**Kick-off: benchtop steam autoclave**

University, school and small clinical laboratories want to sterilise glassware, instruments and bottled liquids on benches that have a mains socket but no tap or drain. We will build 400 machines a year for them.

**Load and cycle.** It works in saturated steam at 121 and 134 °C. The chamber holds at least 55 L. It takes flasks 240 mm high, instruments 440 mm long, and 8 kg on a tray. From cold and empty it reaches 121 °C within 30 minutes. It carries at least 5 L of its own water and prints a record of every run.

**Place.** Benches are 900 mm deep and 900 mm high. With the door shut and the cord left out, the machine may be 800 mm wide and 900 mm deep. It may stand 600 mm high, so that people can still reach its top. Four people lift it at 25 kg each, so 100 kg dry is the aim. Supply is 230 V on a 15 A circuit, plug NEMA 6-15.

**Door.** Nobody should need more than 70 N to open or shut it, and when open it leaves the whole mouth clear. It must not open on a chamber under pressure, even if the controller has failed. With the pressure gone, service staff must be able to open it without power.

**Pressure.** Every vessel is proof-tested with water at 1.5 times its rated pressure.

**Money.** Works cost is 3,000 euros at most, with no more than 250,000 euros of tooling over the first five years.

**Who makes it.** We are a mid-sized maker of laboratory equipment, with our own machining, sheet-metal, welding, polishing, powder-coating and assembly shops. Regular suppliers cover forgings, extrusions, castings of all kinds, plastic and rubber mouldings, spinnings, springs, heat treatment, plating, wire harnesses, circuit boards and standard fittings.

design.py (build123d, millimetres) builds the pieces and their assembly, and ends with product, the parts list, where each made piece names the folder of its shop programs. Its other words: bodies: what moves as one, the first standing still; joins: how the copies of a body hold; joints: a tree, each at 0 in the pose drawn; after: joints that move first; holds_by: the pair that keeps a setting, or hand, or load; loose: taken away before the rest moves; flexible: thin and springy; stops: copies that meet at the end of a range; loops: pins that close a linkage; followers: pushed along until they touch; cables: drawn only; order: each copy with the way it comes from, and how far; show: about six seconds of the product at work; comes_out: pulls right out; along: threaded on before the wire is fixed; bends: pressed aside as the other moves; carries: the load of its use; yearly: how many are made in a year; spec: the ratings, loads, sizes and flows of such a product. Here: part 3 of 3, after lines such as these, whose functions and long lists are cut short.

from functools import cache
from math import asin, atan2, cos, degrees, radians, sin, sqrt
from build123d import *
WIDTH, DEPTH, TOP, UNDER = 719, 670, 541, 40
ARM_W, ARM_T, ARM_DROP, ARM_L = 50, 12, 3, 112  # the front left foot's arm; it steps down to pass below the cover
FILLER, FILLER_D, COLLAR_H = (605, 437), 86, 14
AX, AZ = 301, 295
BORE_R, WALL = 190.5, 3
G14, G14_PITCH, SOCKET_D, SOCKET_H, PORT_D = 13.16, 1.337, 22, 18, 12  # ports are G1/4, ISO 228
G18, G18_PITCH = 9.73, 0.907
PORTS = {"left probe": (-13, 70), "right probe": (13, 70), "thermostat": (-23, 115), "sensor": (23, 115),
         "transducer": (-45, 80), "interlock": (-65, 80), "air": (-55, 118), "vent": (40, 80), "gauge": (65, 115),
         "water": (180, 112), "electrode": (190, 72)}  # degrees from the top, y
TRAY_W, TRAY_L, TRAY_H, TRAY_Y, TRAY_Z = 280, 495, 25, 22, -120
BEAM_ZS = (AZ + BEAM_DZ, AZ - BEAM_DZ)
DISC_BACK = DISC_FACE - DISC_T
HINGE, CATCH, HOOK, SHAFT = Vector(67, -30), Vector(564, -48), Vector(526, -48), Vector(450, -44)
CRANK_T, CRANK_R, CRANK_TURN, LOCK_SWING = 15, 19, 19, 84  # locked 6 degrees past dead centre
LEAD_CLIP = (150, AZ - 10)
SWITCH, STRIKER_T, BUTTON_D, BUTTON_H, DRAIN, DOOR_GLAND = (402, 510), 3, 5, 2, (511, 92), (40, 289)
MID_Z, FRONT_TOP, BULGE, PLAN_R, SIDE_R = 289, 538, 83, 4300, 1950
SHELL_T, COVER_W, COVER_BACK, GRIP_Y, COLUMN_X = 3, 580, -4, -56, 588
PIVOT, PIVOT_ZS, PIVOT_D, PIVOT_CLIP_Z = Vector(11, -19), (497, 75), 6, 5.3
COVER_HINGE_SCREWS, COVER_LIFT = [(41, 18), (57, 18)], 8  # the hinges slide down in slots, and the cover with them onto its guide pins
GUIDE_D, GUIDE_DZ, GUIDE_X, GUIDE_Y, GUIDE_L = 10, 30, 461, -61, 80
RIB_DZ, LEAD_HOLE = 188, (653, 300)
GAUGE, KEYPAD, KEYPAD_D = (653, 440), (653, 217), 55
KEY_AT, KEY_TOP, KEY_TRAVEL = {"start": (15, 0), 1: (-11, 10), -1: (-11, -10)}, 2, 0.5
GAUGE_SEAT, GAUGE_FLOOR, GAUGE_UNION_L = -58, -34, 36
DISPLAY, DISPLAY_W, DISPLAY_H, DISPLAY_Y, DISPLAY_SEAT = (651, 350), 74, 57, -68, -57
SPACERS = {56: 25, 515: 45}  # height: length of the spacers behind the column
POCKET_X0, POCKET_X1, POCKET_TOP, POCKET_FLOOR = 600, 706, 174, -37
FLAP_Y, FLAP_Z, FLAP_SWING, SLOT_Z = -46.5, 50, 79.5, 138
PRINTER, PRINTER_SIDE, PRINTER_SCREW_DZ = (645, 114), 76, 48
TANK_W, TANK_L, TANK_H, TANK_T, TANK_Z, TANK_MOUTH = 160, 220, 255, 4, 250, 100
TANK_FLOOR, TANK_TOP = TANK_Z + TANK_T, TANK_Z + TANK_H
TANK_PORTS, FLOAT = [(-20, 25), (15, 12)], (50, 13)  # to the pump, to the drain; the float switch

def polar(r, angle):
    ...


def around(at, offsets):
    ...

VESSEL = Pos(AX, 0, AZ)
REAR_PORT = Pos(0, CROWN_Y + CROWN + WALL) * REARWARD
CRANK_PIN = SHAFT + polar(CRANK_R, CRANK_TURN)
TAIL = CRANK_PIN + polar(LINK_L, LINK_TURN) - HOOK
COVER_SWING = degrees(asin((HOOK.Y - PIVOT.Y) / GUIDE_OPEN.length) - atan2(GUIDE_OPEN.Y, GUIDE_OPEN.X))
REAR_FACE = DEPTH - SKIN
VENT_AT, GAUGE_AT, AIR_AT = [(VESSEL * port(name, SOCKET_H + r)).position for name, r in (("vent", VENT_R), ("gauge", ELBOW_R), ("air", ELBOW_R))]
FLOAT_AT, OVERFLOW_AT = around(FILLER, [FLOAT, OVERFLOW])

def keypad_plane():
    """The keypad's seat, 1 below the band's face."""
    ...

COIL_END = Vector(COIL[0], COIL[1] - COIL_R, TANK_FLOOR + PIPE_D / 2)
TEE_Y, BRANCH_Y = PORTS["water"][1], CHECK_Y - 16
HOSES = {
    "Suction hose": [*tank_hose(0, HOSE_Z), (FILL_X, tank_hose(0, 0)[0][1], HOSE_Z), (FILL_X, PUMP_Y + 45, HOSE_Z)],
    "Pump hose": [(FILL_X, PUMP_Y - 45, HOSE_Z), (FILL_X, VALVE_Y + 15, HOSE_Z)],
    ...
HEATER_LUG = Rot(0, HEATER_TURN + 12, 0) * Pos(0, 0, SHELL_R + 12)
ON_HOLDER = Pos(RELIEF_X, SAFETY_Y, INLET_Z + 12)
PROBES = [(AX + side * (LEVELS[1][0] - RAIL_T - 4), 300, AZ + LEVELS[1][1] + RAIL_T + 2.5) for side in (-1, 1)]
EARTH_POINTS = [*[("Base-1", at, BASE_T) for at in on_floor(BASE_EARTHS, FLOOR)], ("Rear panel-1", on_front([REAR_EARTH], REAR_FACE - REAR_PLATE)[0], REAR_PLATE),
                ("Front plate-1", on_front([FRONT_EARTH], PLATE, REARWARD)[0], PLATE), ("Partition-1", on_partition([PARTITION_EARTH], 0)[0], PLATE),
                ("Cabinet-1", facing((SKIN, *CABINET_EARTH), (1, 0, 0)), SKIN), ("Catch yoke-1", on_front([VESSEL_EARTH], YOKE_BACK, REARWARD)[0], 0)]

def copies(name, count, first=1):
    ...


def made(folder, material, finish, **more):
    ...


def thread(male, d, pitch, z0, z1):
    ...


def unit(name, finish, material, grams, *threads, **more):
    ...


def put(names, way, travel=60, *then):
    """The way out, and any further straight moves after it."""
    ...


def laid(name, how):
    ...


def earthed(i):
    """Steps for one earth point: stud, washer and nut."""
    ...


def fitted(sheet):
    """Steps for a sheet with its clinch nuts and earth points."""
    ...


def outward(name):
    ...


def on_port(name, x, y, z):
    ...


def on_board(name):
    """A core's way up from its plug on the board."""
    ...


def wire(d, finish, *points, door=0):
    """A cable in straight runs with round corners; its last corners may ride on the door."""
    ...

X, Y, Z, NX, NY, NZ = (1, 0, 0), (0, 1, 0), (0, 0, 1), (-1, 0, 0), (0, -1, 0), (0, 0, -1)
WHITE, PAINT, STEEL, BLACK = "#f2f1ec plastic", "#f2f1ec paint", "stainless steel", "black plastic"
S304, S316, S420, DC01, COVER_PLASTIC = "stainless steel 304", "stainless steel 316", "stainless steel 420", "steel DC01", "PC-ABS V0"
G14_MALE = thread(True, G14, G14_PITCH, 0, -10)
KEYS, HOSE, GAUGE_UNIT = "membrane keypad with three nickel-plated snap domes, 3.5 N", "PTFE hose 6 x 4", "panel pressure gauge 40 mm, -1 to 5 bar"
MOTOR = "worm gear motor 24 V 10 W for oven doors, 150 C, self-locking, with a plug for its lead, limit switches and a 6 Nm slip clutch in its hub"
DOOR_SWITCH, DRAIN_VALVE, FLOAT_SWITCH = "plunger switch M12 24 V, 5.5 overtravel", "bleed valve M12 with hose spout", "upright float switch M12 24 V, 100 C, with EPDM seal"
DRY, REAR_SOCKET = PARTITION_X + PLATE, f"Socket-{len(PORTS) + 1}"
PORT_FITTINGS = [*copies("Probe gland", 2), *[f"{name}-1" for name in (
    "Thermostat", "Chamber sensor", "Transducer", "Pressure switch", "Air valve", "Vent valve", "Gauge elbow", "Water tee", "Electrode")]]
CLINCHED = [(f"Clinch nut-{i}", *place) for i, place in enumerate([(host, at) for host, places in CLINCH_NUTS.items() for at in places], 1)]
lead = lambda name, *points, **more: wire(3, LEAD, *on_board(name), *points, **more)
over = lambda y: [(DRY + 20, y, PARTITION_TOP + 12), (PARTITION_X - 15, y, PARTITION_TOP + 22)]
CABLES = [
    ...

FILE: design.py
    lead("switch", *over(60), (480, 55, 510), (SWITCH[0], 50, SWITCH[1]), (SWITCH[0], 34, SWITCH[1])),
    lead("display", (640, 40, 320), (LEAD_HOLE[0] - 3, 12, LEAD_HOLE[1]), (LEAD_HOLE[0] - 3, -12, LEAD_HOLE[1]), (645, -35, 330), (645, DISPLAY_SEAT + 1.6, 340)),
    lead("keypad", (650, 45, 320), (LEAD_HOLE[0] + 3, 12, LEAD_HOLE[1]), (LEAD_HOLE[0] + 3, -12, LEAD_HOLE[1]), (655, -45, 240), keypad_plane().origin),
    lead("printer", (660, 70, 280), (665, 45, 200), (PRINTER[0], 25, 130), (PRINTER[0], POCKET_FLOOR + 42, 125)),
    wire(4, "black silicone rubber", *on_board("motor"), *over(135), (450, 145, 530), (150, 150, 520), (35, 140, 460), (DOOR_GLAND[0], 80, 330), (DOOR_GLAND[0], 34, DOOR_GLAND[1]), (DOOR_GLAND[0], -40, DOOR_GLAND[1]),
         (70, -58, 270), *[(LEAD_CLIP[0] + dx, DISC_BACK - 3.5, AZ) for dx in (-25, 25)], (240, SHAFT.Y - 3, AZ), (SHAFT.X - 130, SHAFT.Y - 3, AZ), door=4),
]
for name, (x, y, z) in zip(("left probe", "right probe"), PROBES):  # armoured leads hang in a loop inside the chamber
    CABLES += [lead(name, *over(200), (440, 190, 528), on_port(name, 0, 10, 28), on_port(name, 0, 0, 18)),
               wire(5, STEEL, on_port(name, 0, 0, -10), on_port(name, 0, 0, -40), (AX + (x - AX) * 0.35, 85, AZ + 50), (AX + (x - AX) * 0.75, 110, z + 2), (x, 190, z), (x, y, z))]

product = {
    "name": "Benchtop steam autoclave, 15-inch chamber",
    "yearly": 400,
    "pieces": {
        "Base": made("base", "mild steel S235", PAINT), "Foot arm": made("foot_arm", "mild steel S235", PAINT, threads=[thread(False, 10, 1.5, 0, ARM_T - ARM_DROP)]), "Front plate": made("front_plate", DC01, PAINT), "Rear panel": made("rear_panel", DC01, PAINT),
        "Cabinet": made("cabinet", DC01, PAINT), "Partition": made("partition", "aluminium 5052-H32", "aluminium"),
        "Tank stand": made("tank_stand", "galvanised steel DX51D", "zinc steel"), "Saddle": made("saddle", S304, STEEL),
        "Filler collar": made("filler_collar", "PP", WHITE), "Reservoir": made("reservoir", "PP", "#ece8d8 plastic"),
        "Filler seal": made("filler_seal", "rubber EPDM", "black rubber"), "Overflow pipe": made("overflow_pipe", S304, STEEL), "Relief pipe": made("relief_pipe", S316, STEEL),
        "Ring": made("ring", S316, STEEL), "Shell": made("shell", S316, STEEL), "Dished end": made("dished_end", S316, STEEL), "Dam": made("dam", S316, STEEL),
        "Hinge yoke": made("hinge_yoke", S316, STEEL), "Catch yoke": made("catch_yoke", S316, STEEL), "Ring tab": made("ring_tab", S304, STEEL),
        "Socket": made("socket", S316, STEEL, threads=[thread(False, G14, G14_PITCH, 0, SOCKET_H)]),
        "Rack frame": made("rack_frame", S316, STEEL), "Rack rail": made("rack_rail", S316, STEEL), "Tray": made("tray", S316, STEEL),
        "Door disc": made("door_disc", S316, "chrome"), "Gasket": made("gasket", "silicone", "#2f55d4 rubber"),
        "Beam cheek": made("beam_cheek", "stainless steel 1.4462", STEEL), "Hinge tongue": made("hinge_tongue", S304, STEEL), "Striker": made("striker", S304, STEEL),
        "Clevis pin": made("clevis_pin", S420, STEEL), "Guide pin": made("guide_pin", S420, STEEL), "Roller": made("roller", "alloy steel 42CrMo4", "brass"),
        "Hook": made("hook", S420, STEEL), "Crank": made("crank", S420, STEEL), "Link": made("link", S420, STEEL), "Lock shaft": made("lock_shaft", S420, STEEL),
        "Link pin": made("link_pin", S420, STEEL),
        "Cover": made("cover", COVER_PLASTIC, WHITE), "Column": made("column", COVER_PLASTIC, WHITE), "Flap": made("flap", COVER_PLASTIC, WHITE),
        "Cover bar": made("cover_bar", S304, STEEL), "Cover hinge": made("cover_hinge", S304, STEEL), "Guide bracket": made("guide_bracket", S304, STEEL),
        "Coil": made("coil", "copper", "copper"), "Capillary": made("capillary", "copper", "copper"), "Board": made("board", "FR4", "green plastic"),
        **{name: {"bought": size, **({"finish": STEEL, "material": S304} if size.startswith(("ISO7380", "DIN6799")) else {})} for name, size in {
            "Foot nut": "ISO4032 M10", "Front foot nut": "ISO4035 M10", "Floor screw": "ISO7380 M4x8", "Panel screw": "ISO7380 M4x8", "Panel nut": "ISO4035 M12x1.5", "Cabinet screw": "ISO7045 M4x8",
            "Ring screw": "ISO7380 M5x12", "Heater screw": "ISO7380 M5x20", "Door screw": "ISO7380 M5x12", "Clip": "DIN6799 12", "Clip screw": "ISO7380 M5x8", "Clinch nut": "CLINCH M4",
            "Cover clip": "DIN6799 5", "Hinge screw": "ISO7380 M4x10", "Hinge nut": "ISO4032 M4",
            "Dam screw": "ISO7380 M4x8", "Magnet": "MAGNET 6x3", "Cover screw": "TAPPING 3.5x9.5", "Column screw": "ISO7380 M4x8", "Small screw": "TAPPING 2.9x9.5",
            "Fan screw": "TAPPING 4.8x13", "Standoff": "STANDOFF M3x10", "Board screw": "ISO7045 M3x6", "Door gland": "GLAND M12", "Cord gland": "GLAND M16",
            "Gland nut": "ISO4035 M16x1.5", "Earth stud": "STUD M4x12", "Earth nut": "ISO4032 M4"}.items()},
        **{name: unit(f"hexagon spacer M4 x {length} with a thread-forming stud 4.2 x 9", "zinc steel", "steel", 0.42 * length, thread(False, 4, 0.7, 0, 10), thread(True, 4.2, -1.4, length, length + 9))
           for name, length in zip(("Short spacer", "Long spacer"), SPACERS.values())},
        "Cover pin": unit("headed pin 6 x 8 with a clip groove, A2", STEEL, S304, 2.5),
        "Striker button": unit("press-in rest button 10 x 2 with a 5 x 3 shank, A2", STEEL, S304, 1.7),
        "Hinge shim": unit("shim washer DIN 988 14 x 20 x 1, A2", STEEL, S304, 1.2),
        "Weld nut": unit("hexagon weld nut DIN 929 M10", "steel", "steel", 10, thread(False, 10, 1.5, 0, 8)),
        "Keeper": unit("self-adhesive steel keeper disc 12 x 2", "zinc steel", "steel", 1.8),
        "Flap pin": unit("half-length knurled pin 3 x 20, A2", STEEL, S304, 1.1),
        "Weld stud": unit("weld stud ISO 13918 M4 x 12, A2", STEEL, S304, 1.2, thread(True, 4, 0.7, 0, 12)),
        "Lead clip": unit("P-clip for 4 mm cable, stainless with silicone liner", STEEL, S304, 3),
        "Grommet": unit("snap-in cable bush for a 25 hole", BLACK, "PA6", 1.5),
        "Tank grommet": unit("silicone grommet for 8 mm tube, 14 hole, 4 wall", "#b5482f rubber", "silicone", 1.2),
        "Relief union": unit("compression union G1/4 x 8", STEEL, S316, 40, G14_MALE),
        "Valve holder": unit("compression elbow 8 x G1/4 female", STEEL, S316, 55, thread(False, G14, G14_PITCH, 0, -11)),
        "Gauge union": unit("gauge connector M12 x 1.5 female to 3 mm compression, 45 long, with sealing washer", STEEL, S316, 65, thread(False, 12, 1.5, -11, -20)),
        "Check valve": unit("non-return valve G1/4 to 8 mm compression, 150 C, opens at 10 mbar", STEEL, S316, 70, thread(False, G14, G14_PITCH, 0, -12)),
        "Exhaust tee": unit("adjustable compression run tee G1/4 x 8 x 6 with lock nut", STEEL, S316, 65, G14_MALE),
        "Air valve": unit("vacuum breaker valve with 6 mm side inlet, 150 C, opens at 5 mbar, adjustable G1/4 with lock nut", STEEL, S316, 65, G14_MALE),
        "Filter holder": unit("bulkhead compression fitting M12 x 6 with G1/8 socket", STEEL, S316, 25, thread(True, 12, 1.5, 0, -22), thread(False, G18, G18_PITCH, 10, 2)),
        "Air filter": unit("sterile air filter 0.2 um, 50 mm capsule, G1/8", WHITE, "PP", 15, thread(True, G18, G18_PITCH, 0, -7)),
        "Strainer": unit("push-in mesh strainer for a 12 hole, 0.5 mesh", STEEL, S316, 6),
        "Electrode": unit("water level electrode with PTFE sheath, G1/4", STEEL, S316, 40, G14_MALE),
        "Pressure switch": unit("pressure switch 24 V 2 A, opens above 0.05 bar, bears 9 bar, 150 C, G1/4", STEEL, S316, 100, G14_MALE),
        "Float switch": unit(FLOAT_SWITCH, STEEL, S316, 40, thread(True, 12, 1.5, 0, -20)), "Float": unit(FLOAT_SWITCH, STEEL, S316, 6),
        "Overflow gland": unit("bored-through bulkhead compression fitting M16 x 10 with EPDM seal", STEEL, S316, 35, thread(True, 16, 1.5, 0, -28)),
        "Cross pin": unit("spring pin ISO 8752 5 x 24, A2", STEEL, "stainless spring steel 301", 2.3),
        "Earth washer": unit("toothed lock washer DIN 6798 A4.3, A2", STEEL, S304, 0.15),
        "Foot": unit("levelling foot M10 x 32 with rubber pad", "blackened steel", "steel", 80, thread(True, 10, 1.5, 20, 58)),
        "Front foot": unit("levelling foot M10 x 32 with rubber pad, stud 16 long", "blackened steel", "steel", 70, thread(True, 10, 1.5, 20, 36)),
        "Heater": unit("mineral-insulated band heater 230 V 1250 W with thermal cut-out, 387 x 160, wound over its lowest 45 degrees", STEEL, S304, 1200,
                       {"male": False, "d": 5, "pitch": 0.8, "from": list((HEATER_LUG * Pos(-2, 0)).position), "to": list((HEATER_LUG * Pos(-10, 0)).position)}),
        "Jacket": unit("glass-fibre needle felt 20 mm, 550 C", "#4b5040 fabric", "felt", 1800),
        "Jacket strap": unit("stainless band clamp 20 x 0.5", STEEL, S304, 110, flexible=True),
        "Probe gland": unit("probe gland G1/4", STEEL, S316, 45, G14_MALE),
        "Load probe": unit("PT100 load probe 5 x 90 on an armoured lead", STEEL, S316, 15),
        "Thermostat": unit("safety thermostat 230 V 16 A 140 C with hand reset, G1/4", STEEL, S316, 65, G14_MALE),  # 2.6 bar: it trips before the safety valve lifts
        "Chamber sensor": unit("PT100 sensor G1/4", STEEL, S316, 60, G14_MALE),
        "Transducer": unit("pressure transducer 5 V, 0 to 4 bar absolute, G1/4", STEEL, S316, 90, G14_MALE),
        "Vent valve": unit("steam solenoid angle valve 24 V 8 W, normally open, 8 mm hose, adjustable G1/4 with lock nut", STEEL, S316, 280, G14_MALE),
        "Gauge elbow": unit("adjustable compression elbow G1/4 x 3 with lock nut", STEEL, S316, 45, G14_MALE),
        "Water tee": unit("adjustable compression tee G1/4 x 6 with lock nut", STEEL, S316, 70, G14_MALE),
        "Safety valve": unit("safety relief valve 2.8 bar G1/4 with test ring", STEEL, S316, 70, G14_MALE),
        "Hinge bush": unit("flanged bronze bush 14 x 18 x 26", "bronze", "sintered bronze", 22),
        "Lock motor": unit(MOTOR, "zinc steel", "aluminium", 650), "Motor hub": unit(MOTOR, STEEL, "steel", 100),
        "Door switch": unit(DOOR_SWITCH, STEEL, S304, 30, thread(True, 12, 1.5, 0, -14)), "Switch plunger": unit(DOOR_SWITCH, STEEL, S304, 5),
        "Gauge": unit(GAUGE_UNIT, "chrome", S316, 80, thread(True, 12, 1.5, 0, -20)), "Gauge dial": unit(GAUGE_UNIT, "black paint", "aluminium", 2),
        "Gauge needle": unit(GAUGE_UNIT, "white paint", "aluminium", 0.2),
        "Display": unit("colour display module 3.5 inch, serial, 5 V 1 W", "#8f86c4 plastic", "glass", 70),
        "Keypad": unit(KEYS, "#465455 plastic", "PET", 5), "Start key": unit(KEYS, "#5d7371 plastic", "PET", 0.4), "Arrow key": unit(KEYS, "#8aa6a0 plastic", "PET", 0.1),
        "Snap dome": unit(KEYS, STEEL, "stainless spring steel 301", 0.05, flexible=True),
        "Printer": unit("panel thermal printer 57 mm, 24 V 10 W", BLACK, "ABS", 200),
        "Printout": unit("thermal paper 57 mm", "#f4f2f8 plastic", "card", 1, prop=True),
        "Bulkhead": unit("bulkhead compression fitting M12 x 6 with EPDM seal", STEEL, S316, 28, thread(True, 12, 1.5, 0, -28)),
        "Water valve": unit("solenoid valve 24 V 8 W, 150 C, 4 bar either way, normally closed, 6 mm hose", BLACK, S316, 220),
        "Pump": unit("solenoid water pump 24 V 20 W", "#a02820 plastic", S316, 400),
        "Drain valve": unit(DRAIN_VALVE, STEEL, S316, 30, thread(True, 12, 1.5, 0, -24), thread(False, 8, 1, 7, -8)),
        "Drain spout": unit(DRAIN_VALVE, STEEL, S316, 12, thread(True, 8, 1, 8, -8)),
        **{name: {"bought": HOSE, "finish": "white plastic", "material": "PTFE", "flexible": True} for name in HOSES},
        "Vent hose": {"bought": "PTFE hose 8 x 6", "finish": "white plastic", "material": "PTFE", "flexible": True},
        "Power supply": unit("power supply 230 V to 24 V 100 W with fuse", "aluminium", "aluminium", 350),
        "Relay": unit("solid-state relay 230 V 25 A, 24 V input", BLACK, "PBT-GF30 V0", 100),
        "Contactor": unit("two-pole contactor 230 V 25 A, 24 V 2 W coil", BLACK, "PBT-GF30 V0", 95),  # fed through the door and lock switches; it cuts both poles ahead of the relay
        "Fan": unit("fan 80 mm 24 V 2 W", BLACK, "PBT-GF30", 80),
        "Breaker": unit("two-pole circuit breaker main switch 230 V 15 A", BLACK, "PBT-GF30 V0", 90, thread(True, 12, 1.5, 0, 11)),
        "Plug": unit("mains plug NEMA 6-15 on a three-core cord", BLACK, "PVC", 60),
    },

    "bodies": {
        "frame": [],
        "cover": ["Cover-1", "Cover bar-1", *copies("Guide bracket", 2), *copies("Cover screw", 7)],
        "float": ["Float-1"],
        "door": ["Door disc-1", "Gasket-1", "Striker-1", "Striker button-1", "Lock motor-1", "Lead clip-1", "Clip screw-1", *copies("Guide pin", 2), "Clip-5", "Clip-6",
                 *copies("Beam cheek", 4), *copies("Hinge tongue", 2), *copies("Hinge bush", 2), *copies("Door screw", 2)],  # the motor's screws are set with thread locker, as are the pump's
        "lock shaft": ["Lock shaft-1", "Motor hub-1", *copies("Crank", 2), *copies("Cross pin", 3)],
        "upper link": copies("Link", 2) + copies("Link pin", 2), "lower link": copies("Link", 2, 3) + copies("Link pin", 2, 3),
        "upper hook": ["Hook-1"], "lower hook": ["Hook-2"], "tray": ["Tray-1"], "flap": ["Flap-1", "Magnet-1"], "start key": ["Start key-1"],
        "up key": ["Arrow key-1"], "down key": ["Arrow key-2"], "upper roller": ["Roller-1"], "lower roller": ["Roller-2"],
        "needle": ["Gauge needle-1"], "spout": ["Drain spout-1"], "plunger": ["Switch plunger-1"], "printout": ["Printout-1"],
    },
    "joins": [
        # TIG welds
        *[["Ring-1", c, "weld"] for c in ["Shell-1", "Hinge yoke-1", "Catch yoke-1", *copies("Ring tab", 2)]],
        *[["Shell-1", c, "weld"] for c in ["Dished end-1", "Dam-1", *copies("Socket", len(PORTS))]], ["Dished end-1", REAR_SOCKET, "weld"],
        *[[c, "Base-1", "weld"] for c in [*copies("Weld nut", 3), "Foot arm-1"]],
        *[[f, r, "weld"] for f in copies("Rack frame", 2) for r in copies("Rack rail", 4)],
        *[["Door disc-1", c, "weld"] for c in ["Striker-1", *copies("Beam cheek", 4)]],
        *[[f"Hinge tongue-{i // 2 + 1}", f"Beam cheek-{i + 1}", "weld"] for i in range(4)],
        *[[f"{a}-{i}", f"{b}-{i}", "press"] for a, b in (("Hinge bush", "Hinge tongue"), ("Cover pin", "Cover hinge"), ("Cross pin", "Crank")) for i in (1, 2)],
        *[[c, "Lock shaft-1", "press"] for c in copies("Cross pin", 3)], ["Cross pin-3", "Motor hub-1", "press"],
        *[[c, "Partition-1", "press"] for c in copies("Standoff", 6)], *[[c, "Column-1", "press"] for c in copies("Flap pin", 2)],
        *[[f"Earth stud-{i}", point[0], "press"] for i, point in enumerate(EARTH_POINTS[:-1], 1)], ["Weld stud-1", "Catch yoke-1", "weld"],
        *[[name, host, "press"] for name, host, _ in CLINCHED], ["Grommet-1", "Front plate-1", "snap"],
        ["Gasket-1", "Door disc-1", "press"], ["Striker button-1", "Striker-1", "press"], ["Keypad-1", "Column-1", "glue"], ["Magnet-1", "Flap-1", "glue"], ["Keeper-1", "Column-1", "glue"],
        *[["Filler seal-1", c, "press"] for c in ("Reservoir-1", "Filler collar-1")], *[[c, "Reservoir-1", "snap"] for c in copies("Tank grommet", 2)],
        ["Coil-1", "Tank grommet-1", "press"], ["Relief pipe-1", "Tank grommet-2", "press"],
        *[[c, "Shell-1", "clamp"] for c in copies("Heater", 2)], *[[c, "Jacket-1", "clamp"] for c in copies("Jacket strap", 2)],
        *[[c, "Shell-1", "rests"] for c in copies("Rack frame", 2)], ["Strainer-1", "Shell-1", "rests"],
        ["Load probe-1", "Rack rail-3", "rests"], ["Load probe-2", "Rack rail-4", "rests"],
        *[[f"{tube}-1", end, "crimp"] for tube, ends in {
            "Coil": ["Check valve-1"], "Capillary": ["Gauge elbow-1", "Gauge union-1"], "Relief pipe": ["Relief union-1", "Valve holder-1"], "Overflow pipe": ["Overflow gland-1"],
            "Suction hose": ["Bulkhead-1", "Pump-1"], "Pump hose": ["Pump-1", "Water valve-1"], "Fill hose": ["Water valve-1", "Water tee-1"],
            "Chamber hose": ["Water tee-1", "Water valve-2"], "Return hose": ["Water valve-2", "Exhaust tee-1"], "Vent hose": ["Vent valve-1", "Exhaust tee-1"],
            "Air hose": ["Filter holder-1", "Air valve-1"], "Drain hose": ["Bulkhead-2", "Drain valve-1"]}.items() for end in ends],
    ],
    "joints": [
        {"name": "door", "type": "hinge", "on": "frame", "moves": "cover", "at": [PIVOT.X, PIVOT.Y, MID_Z], "axis": NZ, "range": [0, COVER_SWING],
         "after": {"lock": LOCK_SWING}},
        {"name": "door hinge", "type": "hinge", "on": "frame", "moves": "door", "at": [HINGE.X, HINGE.Y, AZ], "axis": NZ},
        {"name": "lock", "type": "hinge", "on": "door", "moves": "lock shaft", "at": [SHAFT.X, SHAFT.Y, AZ], "axis": NZ, "range": [0, LOCK_SWING],
         "after": {"door": 0}, "holds_by": ["Lock motor-1", "Motor hub-1"]},
        *[{"name": f"{level} {body}", "type": "hinge", "on": on, "moves": f"{level} {body}", "at": [at.X, at.Y, z], "axis": Z}
          for level, z in zip(("upper", "lower"), BEAM_ZS) for body, on, at in (("link", "lock shaft", CRANK_PIN), ("hook", "door", HOOK), ("roller", "frame", CATCH))],
        {"name": "tray", "type": "slide", "on": "frame", "moves": "tray", "at": [AX, TRAY_Y, AZ + TRAY_Z], "axis": NY, "range": [-12.5, TRAY_L], "comes_out": True,
         "after": {"door": COVER_SWING, "lock": LOCK_SWING}},
        {"name": "flap", "type": "hinge", "on": "frame", "moves": "flap", "at": [GAUGE[0], FLAP_Y, FLAP_Z], "axis": X, "range": [0, FLAP_SWING], "holds_by": ["Magnet-1", "Keeper-1"]},
        *[{"name": key, "type": "slide", "on": "frame", "moves": key, "at": list(keypad_plane().origin), "axis": list(-keypad_plane().z_dir), "range": [0, KEY_TRAVEL]}
          for key in ("start key", "up key", "down key")],
        {"name": "drain", "type": "screw", "on": "frame", "moves": "spout", "at": [DRAIN[0], 0, DRAIN[1]], "axis": NY, "pitch": 1, "range": [0, 360], "after": {"lock": LOCK_SWING, "door": COVER_SWING}},
        {"name": "door switch", "type": "slide", "on": "frame", "moves": "plunger", "at": [SWITCH[0], 0, SWITCH[1]], "axis": NY, "range": [-2, 3.5]},
        {"name": "pressure", "type": "hinge", "on": "frame", "moves": "needle", "at": [GAUGE[0], GAUGE_SEAT, GAUGE[1]], "axis": Y, "range": [-45, 225], "holds_by": "load"},
        {"name": "float", "type": "slide", "on": "frame", "moves": "float", "at": [*FLOAT_AT, TANK_FLOOR], "axis": Z, "range": [0, 8], "holds_by": "load"},
        {"name": "printout", "type": "slide", "on": "frame", "moves": "printout", "at": [PRINTER[0], POCKET_FLOOR, SLOT_Z], "axis": NY, "range": [0, 160], "loose": True},
    ],
    "loops": [
        {"between": ["cover", "door"], "type": "slot", "at": [HOOK.X, HOOK.Y, BEAM_ZS[0] + GUIDE_DZ + 1], "axis": Z, "along": X},
        *[{"between": [f"{level} link", f"{level} hook"], "at": [(HOOK + TAIL).X, (HOOK + TAIL).Y, z], "axis": Z} for level, z in zip(("upper", "lower"), BEAM_ZS)],
    ],
    "stops": [
        {"joint": "door", "at": COVER_SWING, "between": ["Hinge tongue-1", "Hinge yoke-1"]},
        *[{"joint": "lock", "at": at, "between": ["Crank-1", "Door disc-1"]} for at in (0, LOCK_SWING)],
        {"joint": "flap", "at": 0, "between": ["Magnet-1", "Keeper-1"]}, {"joint": "flap", "at": FLAP_SWING, "between": ["Flap-1", "Column-1"]},
    ],
    "followers": [{"joint": "door switch", "between": ["Switch plunger-1", "Striker button-1"], "toward": 1}],
    "bends": [["Gasket-1", "Ring-1"]],
    "cables": CABLES,
    "order": [
        {"group": "vessel", "steps": [
            {"put": ["Ring-1"]}, put("Hinge yoke-1", NX), put("Catch yoke-1", X), put("Ring tab-1", Z), put("Ring tab-2", NZ), put("Shell-1", Y), put("Dam-1", Z, 40), put("Dished end-1", Y),
            *[put(f"Socket-{i}", outward(name), 30) for i, name in enumerate(PORTS, 1)], put(REAR_SOCKET, Y),
            *[put(c, Y, 480) for c in copies("Heater", 2)], put(copies("Heater screw", 2), Plane(HEATER_LUG).x_dir, 150),
            *[put(c, outward(name)) for c, name in zip(PORT_FITTINGS, PORTS)], put("Relief union-1", Y), put("Dam screw-1", Z, 15), *earthed(7)]},
        {"group": "door", "steps": [
            {"put": ["Door disc-1"]}, put("Striker-1", NY), put(copies("Beam cheek", 4), NY), put(copies("Hinge tongue", 2), NX, 100),
            put("Hinge bush-1", NZ, 40), put("Hinge bush-2", NZ, 40), put(["Gasket-1", "Striker button-1"], Y), put("Lead clip-1", NY), put("Clip screw-1", NY),
            put(["Lock motor-1", "Motor hub-1"], NY), put(copies("Door screw", 2), NY),
            *[step for i in (1, 2) for step in ({"group": f"toggle {i}", "steps": [
                {"put": [f"Link-{2 * i}"]}, put(copies("Link pin", 2, 2 * i - 1), Z), put([f"Crank-{i}", f"Hook-{i}"], Z), put(f"Link-{2 * i - 1}", Z)]}, put(f"@toggle {i}", NY))],
            put("Lock shaft-1", Z, 420), put(copies("Cross pin", 3), polar(1, CRANK_TURN - 90), 40), put(copies("Guide pin", 2), Z), put(copies("Clip", 2, 5), NY, 30)]},
        {"group": "flap", "steps": [{"put": ["Flap-1"]}, put("Magnet-1", Y)]},
        {"group": "column", "steps": [
            {"put": ["Column-1"]}, put(["Gauge-1", "Gauge dial-1", "Gauge needle-1"], NY, 80), put("Panel nut-8", Y), put("Gauge union-1", Y), put("Display-1", Y, 80), put(copies("Small screw", 4), Y, 80),
            put(["Keypad-1", "Start key-1", *copies("Arrow key", 2), *copies("Snap dome", 3)], keypad_plane().z_dir), put("Printer-1", NY, 90), put([*copies("Small screw", 2, 5), "Keeper-1"], NY),
            put(copies("Short spacer", 2) + copies("Long spacer", 2), Y), put("@flap", NY), put("Flap pin-1", NX, 30), put("Flap pin-2", X, 30)]},
        *[{"group": f"cover hinge {i}", "steps": [{"put": [f"Cover hinge-{i}"]}, put(f"Cover pin-{i}", NZ, 20), put(copies("Hinge screw", 2, 2 * i - 1), NY, 30)]} for i in (1, 2)],
        {"group": "cover", "steps": [
            {"put": ["Cover-1"]}, put(["Cover bar-1", *copies("Guide bracket", 2)], Y), put(copies("Cover screw", 7), Y),
            *[put(f"@cover hinge {i}", NZ, 7, (0, 60, 0)) for i in (1, 2)], put(copies("Cover clip", 2), Y)]},
        {"group": "rack", "steps": [{"put": ["Rack frame-1"]}, put(copies("Rack rail", 4), NY, 475), put("Rack frame-2", Y)]},
        {"group": "rear", "steps": [
            *fitted("Rear panel-1"), put(["Fan-1", "Breaker-1"], NY), put([*copies("Fan screw", 4), "Panel nut-7", "Cord gland-1", "Filter holder-1"], Y),
            put(["Gland nut-1", "Panel nut-9"], NY), put("Air filter-1", Y)]},
        {"group": "front", "steps": [*fitted("Front plate-1"), put("Grommet-1", NY, 20)]},
        {"group": "cabinet", "steps": fitted("Cabinet-1")},
        {"group": "electrics", "steps": [
            *fitted("Partition-1"), put(copies("Standoff", 6), NX), put(["Board-1", "Power supply-1", "Relay-1", "Contactor-1"], X),
            put(copies("Board screw", 6) + copies("Panel screw", 6, 3), X)]},
        {"group": "tank", "steps": [
            {"put": ["Tank stand-1"]}, put("Reservoir-1", Z), put("Tank grommet-1", NY, 20), put("Tank grommet-2", Y, 20),
            put("Coil-1", Y, 30, (29, 71, 0), (0, 0, 80), (-17.3, -56.8, 0), (0, 0, 200)), put("Check valve-1", NY), put("Exhaust tee-1", NY),
            put("Overflow gland-1", Z, 35, (-45, -45, 0), (0, 0, 260)), put(["Float switch-1", "Float-1"], Z, 25, (-35, 8, 0), (0, 0, 260)), put(copies("Bulkhead", 2), Z, 300),
            put([*copies("Panel nut", 3, 4), "Gland nut-2"], NZ, 40), put("Overflow pipe-1", NZ, 450)]},
        *[{"group": f"foot {i}", "steps": [{"put": [f"Foot-{i}"]}, put(f"Foot nut-{i}", Z)]} for i in range(1, 4)],
        {"group": "front foot", "steps": [{"put": ["Front foot-1"]}, put("Front foot nut-1", Z)]},
        {"put": ["Base-1"]}, put(copies("Weld nut", 3), Z), put("Foot arm-1", NZ), *fitted("Base-1")[1:], *[put(f"@foot {i}", NZ, 30) for i in range(1, 4)], put("@front foot", NZ, 30),
        put([*copies("Water valve", 2), "Pump-1"], Z), put(copies("Floor screw", 6, 11), Z),
        put("@front", NY), put(copies("Floor screw", 4), Z, 30, (0, 40, 0), (0, 0, 500)),
        put(["Door switch-1", "Switch plunger-1"], NY), put(["Drain valve-1", "Drain spout-1"], NY), put("Door gland-1", NY), put(copies("Panel nut", 3), Y),
        put("@vessel", Y, 700), put(copies("Ring screw", 8), NY), put("Saddle-1", Y, 250), put(copies("Floor screw", 2, 17), Z, 20, (0, 250, 0)),
        *[laid(f"{name}-1", "threaded") for name in ("Pump hose", "Fill hose", "Chamber hose")], laid("Jacket-1", "wound"), *[laid(c, "wound") for c in copies("Jacket strap", 2)],
        put("@electrics", Y, 40, (0, 0, 550)), put(copies("Floor screw", 2, 9), Z, 12, (60, 0, 0), (0, 0, 550)), put(copies("Panel screw", 2), NY),
        put("@column", NY, 100), put(copies("Column screw", 4), Y, 40, (0, 0, 550)), put("Capillary-1", Y, 70, (0, 0, 200)),
        put("@tank", Z, 550), put(copies("Floor screw", 4, 5), Z, 20, (-10, 0, 0), (0, 0, 530)), *[laid(f"{name}-1", "threaded") for name in ("Suction hose", "Return hose", "Drain hose", "Vent hose")],
        put("Relief pipe-1", Y, 120), put("Valve holder-1", NY, 12, (0, 0, 80)), put("Safety valve-1", Z), put("Filler seal-1", Z),
        put("@rear", Y, 100), put(copies("Floor screw", 3, 19), Z, 12, (0, -35, 0), (0, 0, 550)), laid("Air hose-1", "threaded"),
        put("Strainer-1", Z, 45, (0, -160, 0)), put("@rack", Z, 6, (0, -520, 0)), put(copies("Load probe", 2), NY, 400), put("Tray-1", NY, 540),
        put("@door", NY, 100), put(copies("Roller", 2) + copies("Hinge shim", 4), NY), put(copies("Clevis pin", 4), Z, 60, (0, -100, 0)), put(copies("Clip", 4), NY),
        put("@cover", Z, COVER_LIFT, (0, -120, 0)), put(copies("Hinge nut", 4), Y, 70, (-100, 0, 0)),
        put("@cabinet", Z, 520), put(copies("Panel screw", 3, 9), Y), put(copies("Cabinet screw", 6), X), put(copies("Cabinet screw", 6, 7), NX), put("Filler collar-1", Z), put("Printout-1", NY, 90), put("Plug-1", Z),
    ],
    "show": [{"move": {"lock": lock, "door": door, "tray": tray, "pressure": needle}, "seconds": seconds} for lock, door, tray, needle, seconds in (
        (LOCK_SWING, 0, 0, 0, 0.6), (LOCK_SWING, COVER_SWING, 0, 0, 1.2), (LOCK_SWING, COVER_SWING, 230, 0, 0.9), (LOCK_SWING, COVER_SWING, 0, 0, 0.9),
        (LOCK_SWING, 0, 0, 0, 1.2), (0, 0, 0, 0, 0.6), (0, 0, 0, 95, 0.8))],
    "carries": [{"on": ["Tray-1"], "newtons": 100}],
    "spec": {
        "grams": 114000, "volts": 230, "watts": 2500, "bar": 2.8, "range_c": [20, 137], "hot": {c: 250 for c in copies("Heater", 2)},
        "wetted": ["Shell-1", "Ring-1", "Dished end-1", "Dam-1", "Door disc-1", "Gasket-1", "Tray-1", "Rack frame-1", "Rack rail-1", "Load probe-1"],
        "meets": ["water", "autoclave"], "mates": [],
        "loads": [{"in": c, "bar": 2.8} for c in ("Shell-1", "Dished end-1", "Door disc-1")],
        "work": [{"drive": "lock", "by": "motor", "out": "upper hook", "travel": 45, "rated": 6000}],
        "flows": [
            {"of": "water", "bar": 2.8, "in": [*around(FILLER, TANK_PORTS)[0], TANK_Z + TANK_T], "out": [AX, TEE_Y, AZ - BORE_R], "bore": 3},
            {"of": "steam", "bar": 2.8, "in": list(on_port("vent", 0, 0, -14)), "out": list(COIL_END - Vector(2, 0, 0)), "bore": 4},
            {"of": "water", "bar": 2.8, "in": [AX, TEE_Y, AZ - BORE_R], "out": list(COIL_END - Vector(2, 0, 0)), "bore": 3},
            {"of": "steam", "bar": 2.8, "in": list((VESSEL * REAR_PORT).position), "out": list(ON_HOLDER.position), "bore": 5},
            {"of": "air", "bar": 0, "in": [AIR_AT.X, REAR_FACE + 22, AIR_AT.Z], "out": list(on_port("air", 0, 0, -14)), "bore": 3},
        ],
        "acts": [
            {"act": "door", "joint": "door", "from": 0, "to": COVER_SWING, "grip": "Cover-1", "at": [525, GRIP_Y, UNDER - 3], "hold": "Base-1", "source": "worked",
             "by": [["Hinge bush-1", "Clevis pin-1"], "adhesive cling of the wet gasket"], "curve": [[0, 0], [0.3, 20], [2, 3], [COVER_SWING - 1, 2], [COVER_SWING, 10]]},
            {"act": "tray out", "joint": "tray", "from": 0, "to": 240, "grip": "Tray-1", "at": [AX, TRAY_Y + 1, AZ + TRAY_Z + 20], "hold": "Base-1", "source": "worked",
             "by": [["Tray-1", "Rack rail-1"], ["Tray-1", "Rack rail-2"]], "curve": [[0, 0], [1, 5], [5, 4], [240, 4]]},
            {"act": "tray in", "joint": "tray", "from": 240, "to": 0, "grip": "Tray-1", "at": [AX, TRAY_Y, AZ + TRAY_Z + 12], "hold": "Base-1", "source": "worked",
             "by": [["Tray-1", "Rack rail-1"], ["Tray-1", "Rack rail-2"]], "curve": [[240, 0], [239, 5], [235, 4], [0, 4]]},
            {"act": "push the door home", "joint": "door", "from": COVER_SWING, "to": 0.4, "grip": "Cover-1", "at": [550, -84.5, 320], "hold": "Base-1", "source": "worked",
             "by": [["Hinge bush-1", "Clevis pin-1"], "back pressure of gasket and door switch, until the hooks take over"], "curve": [[COVER_SWING, 2], [3, 2], [0.6, 10], [0.4, 25]]},
            {"act": "key press", "joint": "start key", "from": 0, "to": KEY_TRAVEL, "grip": "Start key-1", "at": list((keypad_plane().location * Pos(*KEY_AT["start"], KEY_TOP)).position), "hold": "Base-1",
             "source": "worked", "by": ["Snap dome-1"], "curve": [[0, 0], [0.12, 3.5], [0.35, 2.8], [0.46, 2], [KEY_TRAVEL, 5]]},
            {"act": "tear off the printout", "joint": "printout", "from": 0, "to": 160, "grip": "Printout-1", "at": [PRINTER[0], -85, 90], "hold": "Base-1", "source": "worked",
             "by": ["tear bar of the bought printer"], "curve": [[0, 0], [3, 4], [8, 0.1], [160, 0.1]]},
            {"act": "open the printer flap", "joint": "flap", "from": 0, "to": FLAP_SWING, "grip": "Flap-1", "at": [PRINTER[0], -68, SLOT_Z + 4], "hold": "Base-1", "source": "worked",
             "by": ["Magnet-1"], "curve": [[0, 0], [0.06, 10], [1, 0.5], [4, -0.1], [FLAP_SWING, -0.3]]},
            {"act": "open the drain", "joint": "drain", "from": 0, "to": 360, "grip": "Drain spout-1", "at": [DRAIN[0], -11, DRAIN[1]], "hold": "Base-1", "source": "worked",
             "by": ["seat and stem seal of the bought valve"], "curve": [[0, 0], [5, 300], [30, 60], [360, 60]]},
        ],
    },
}
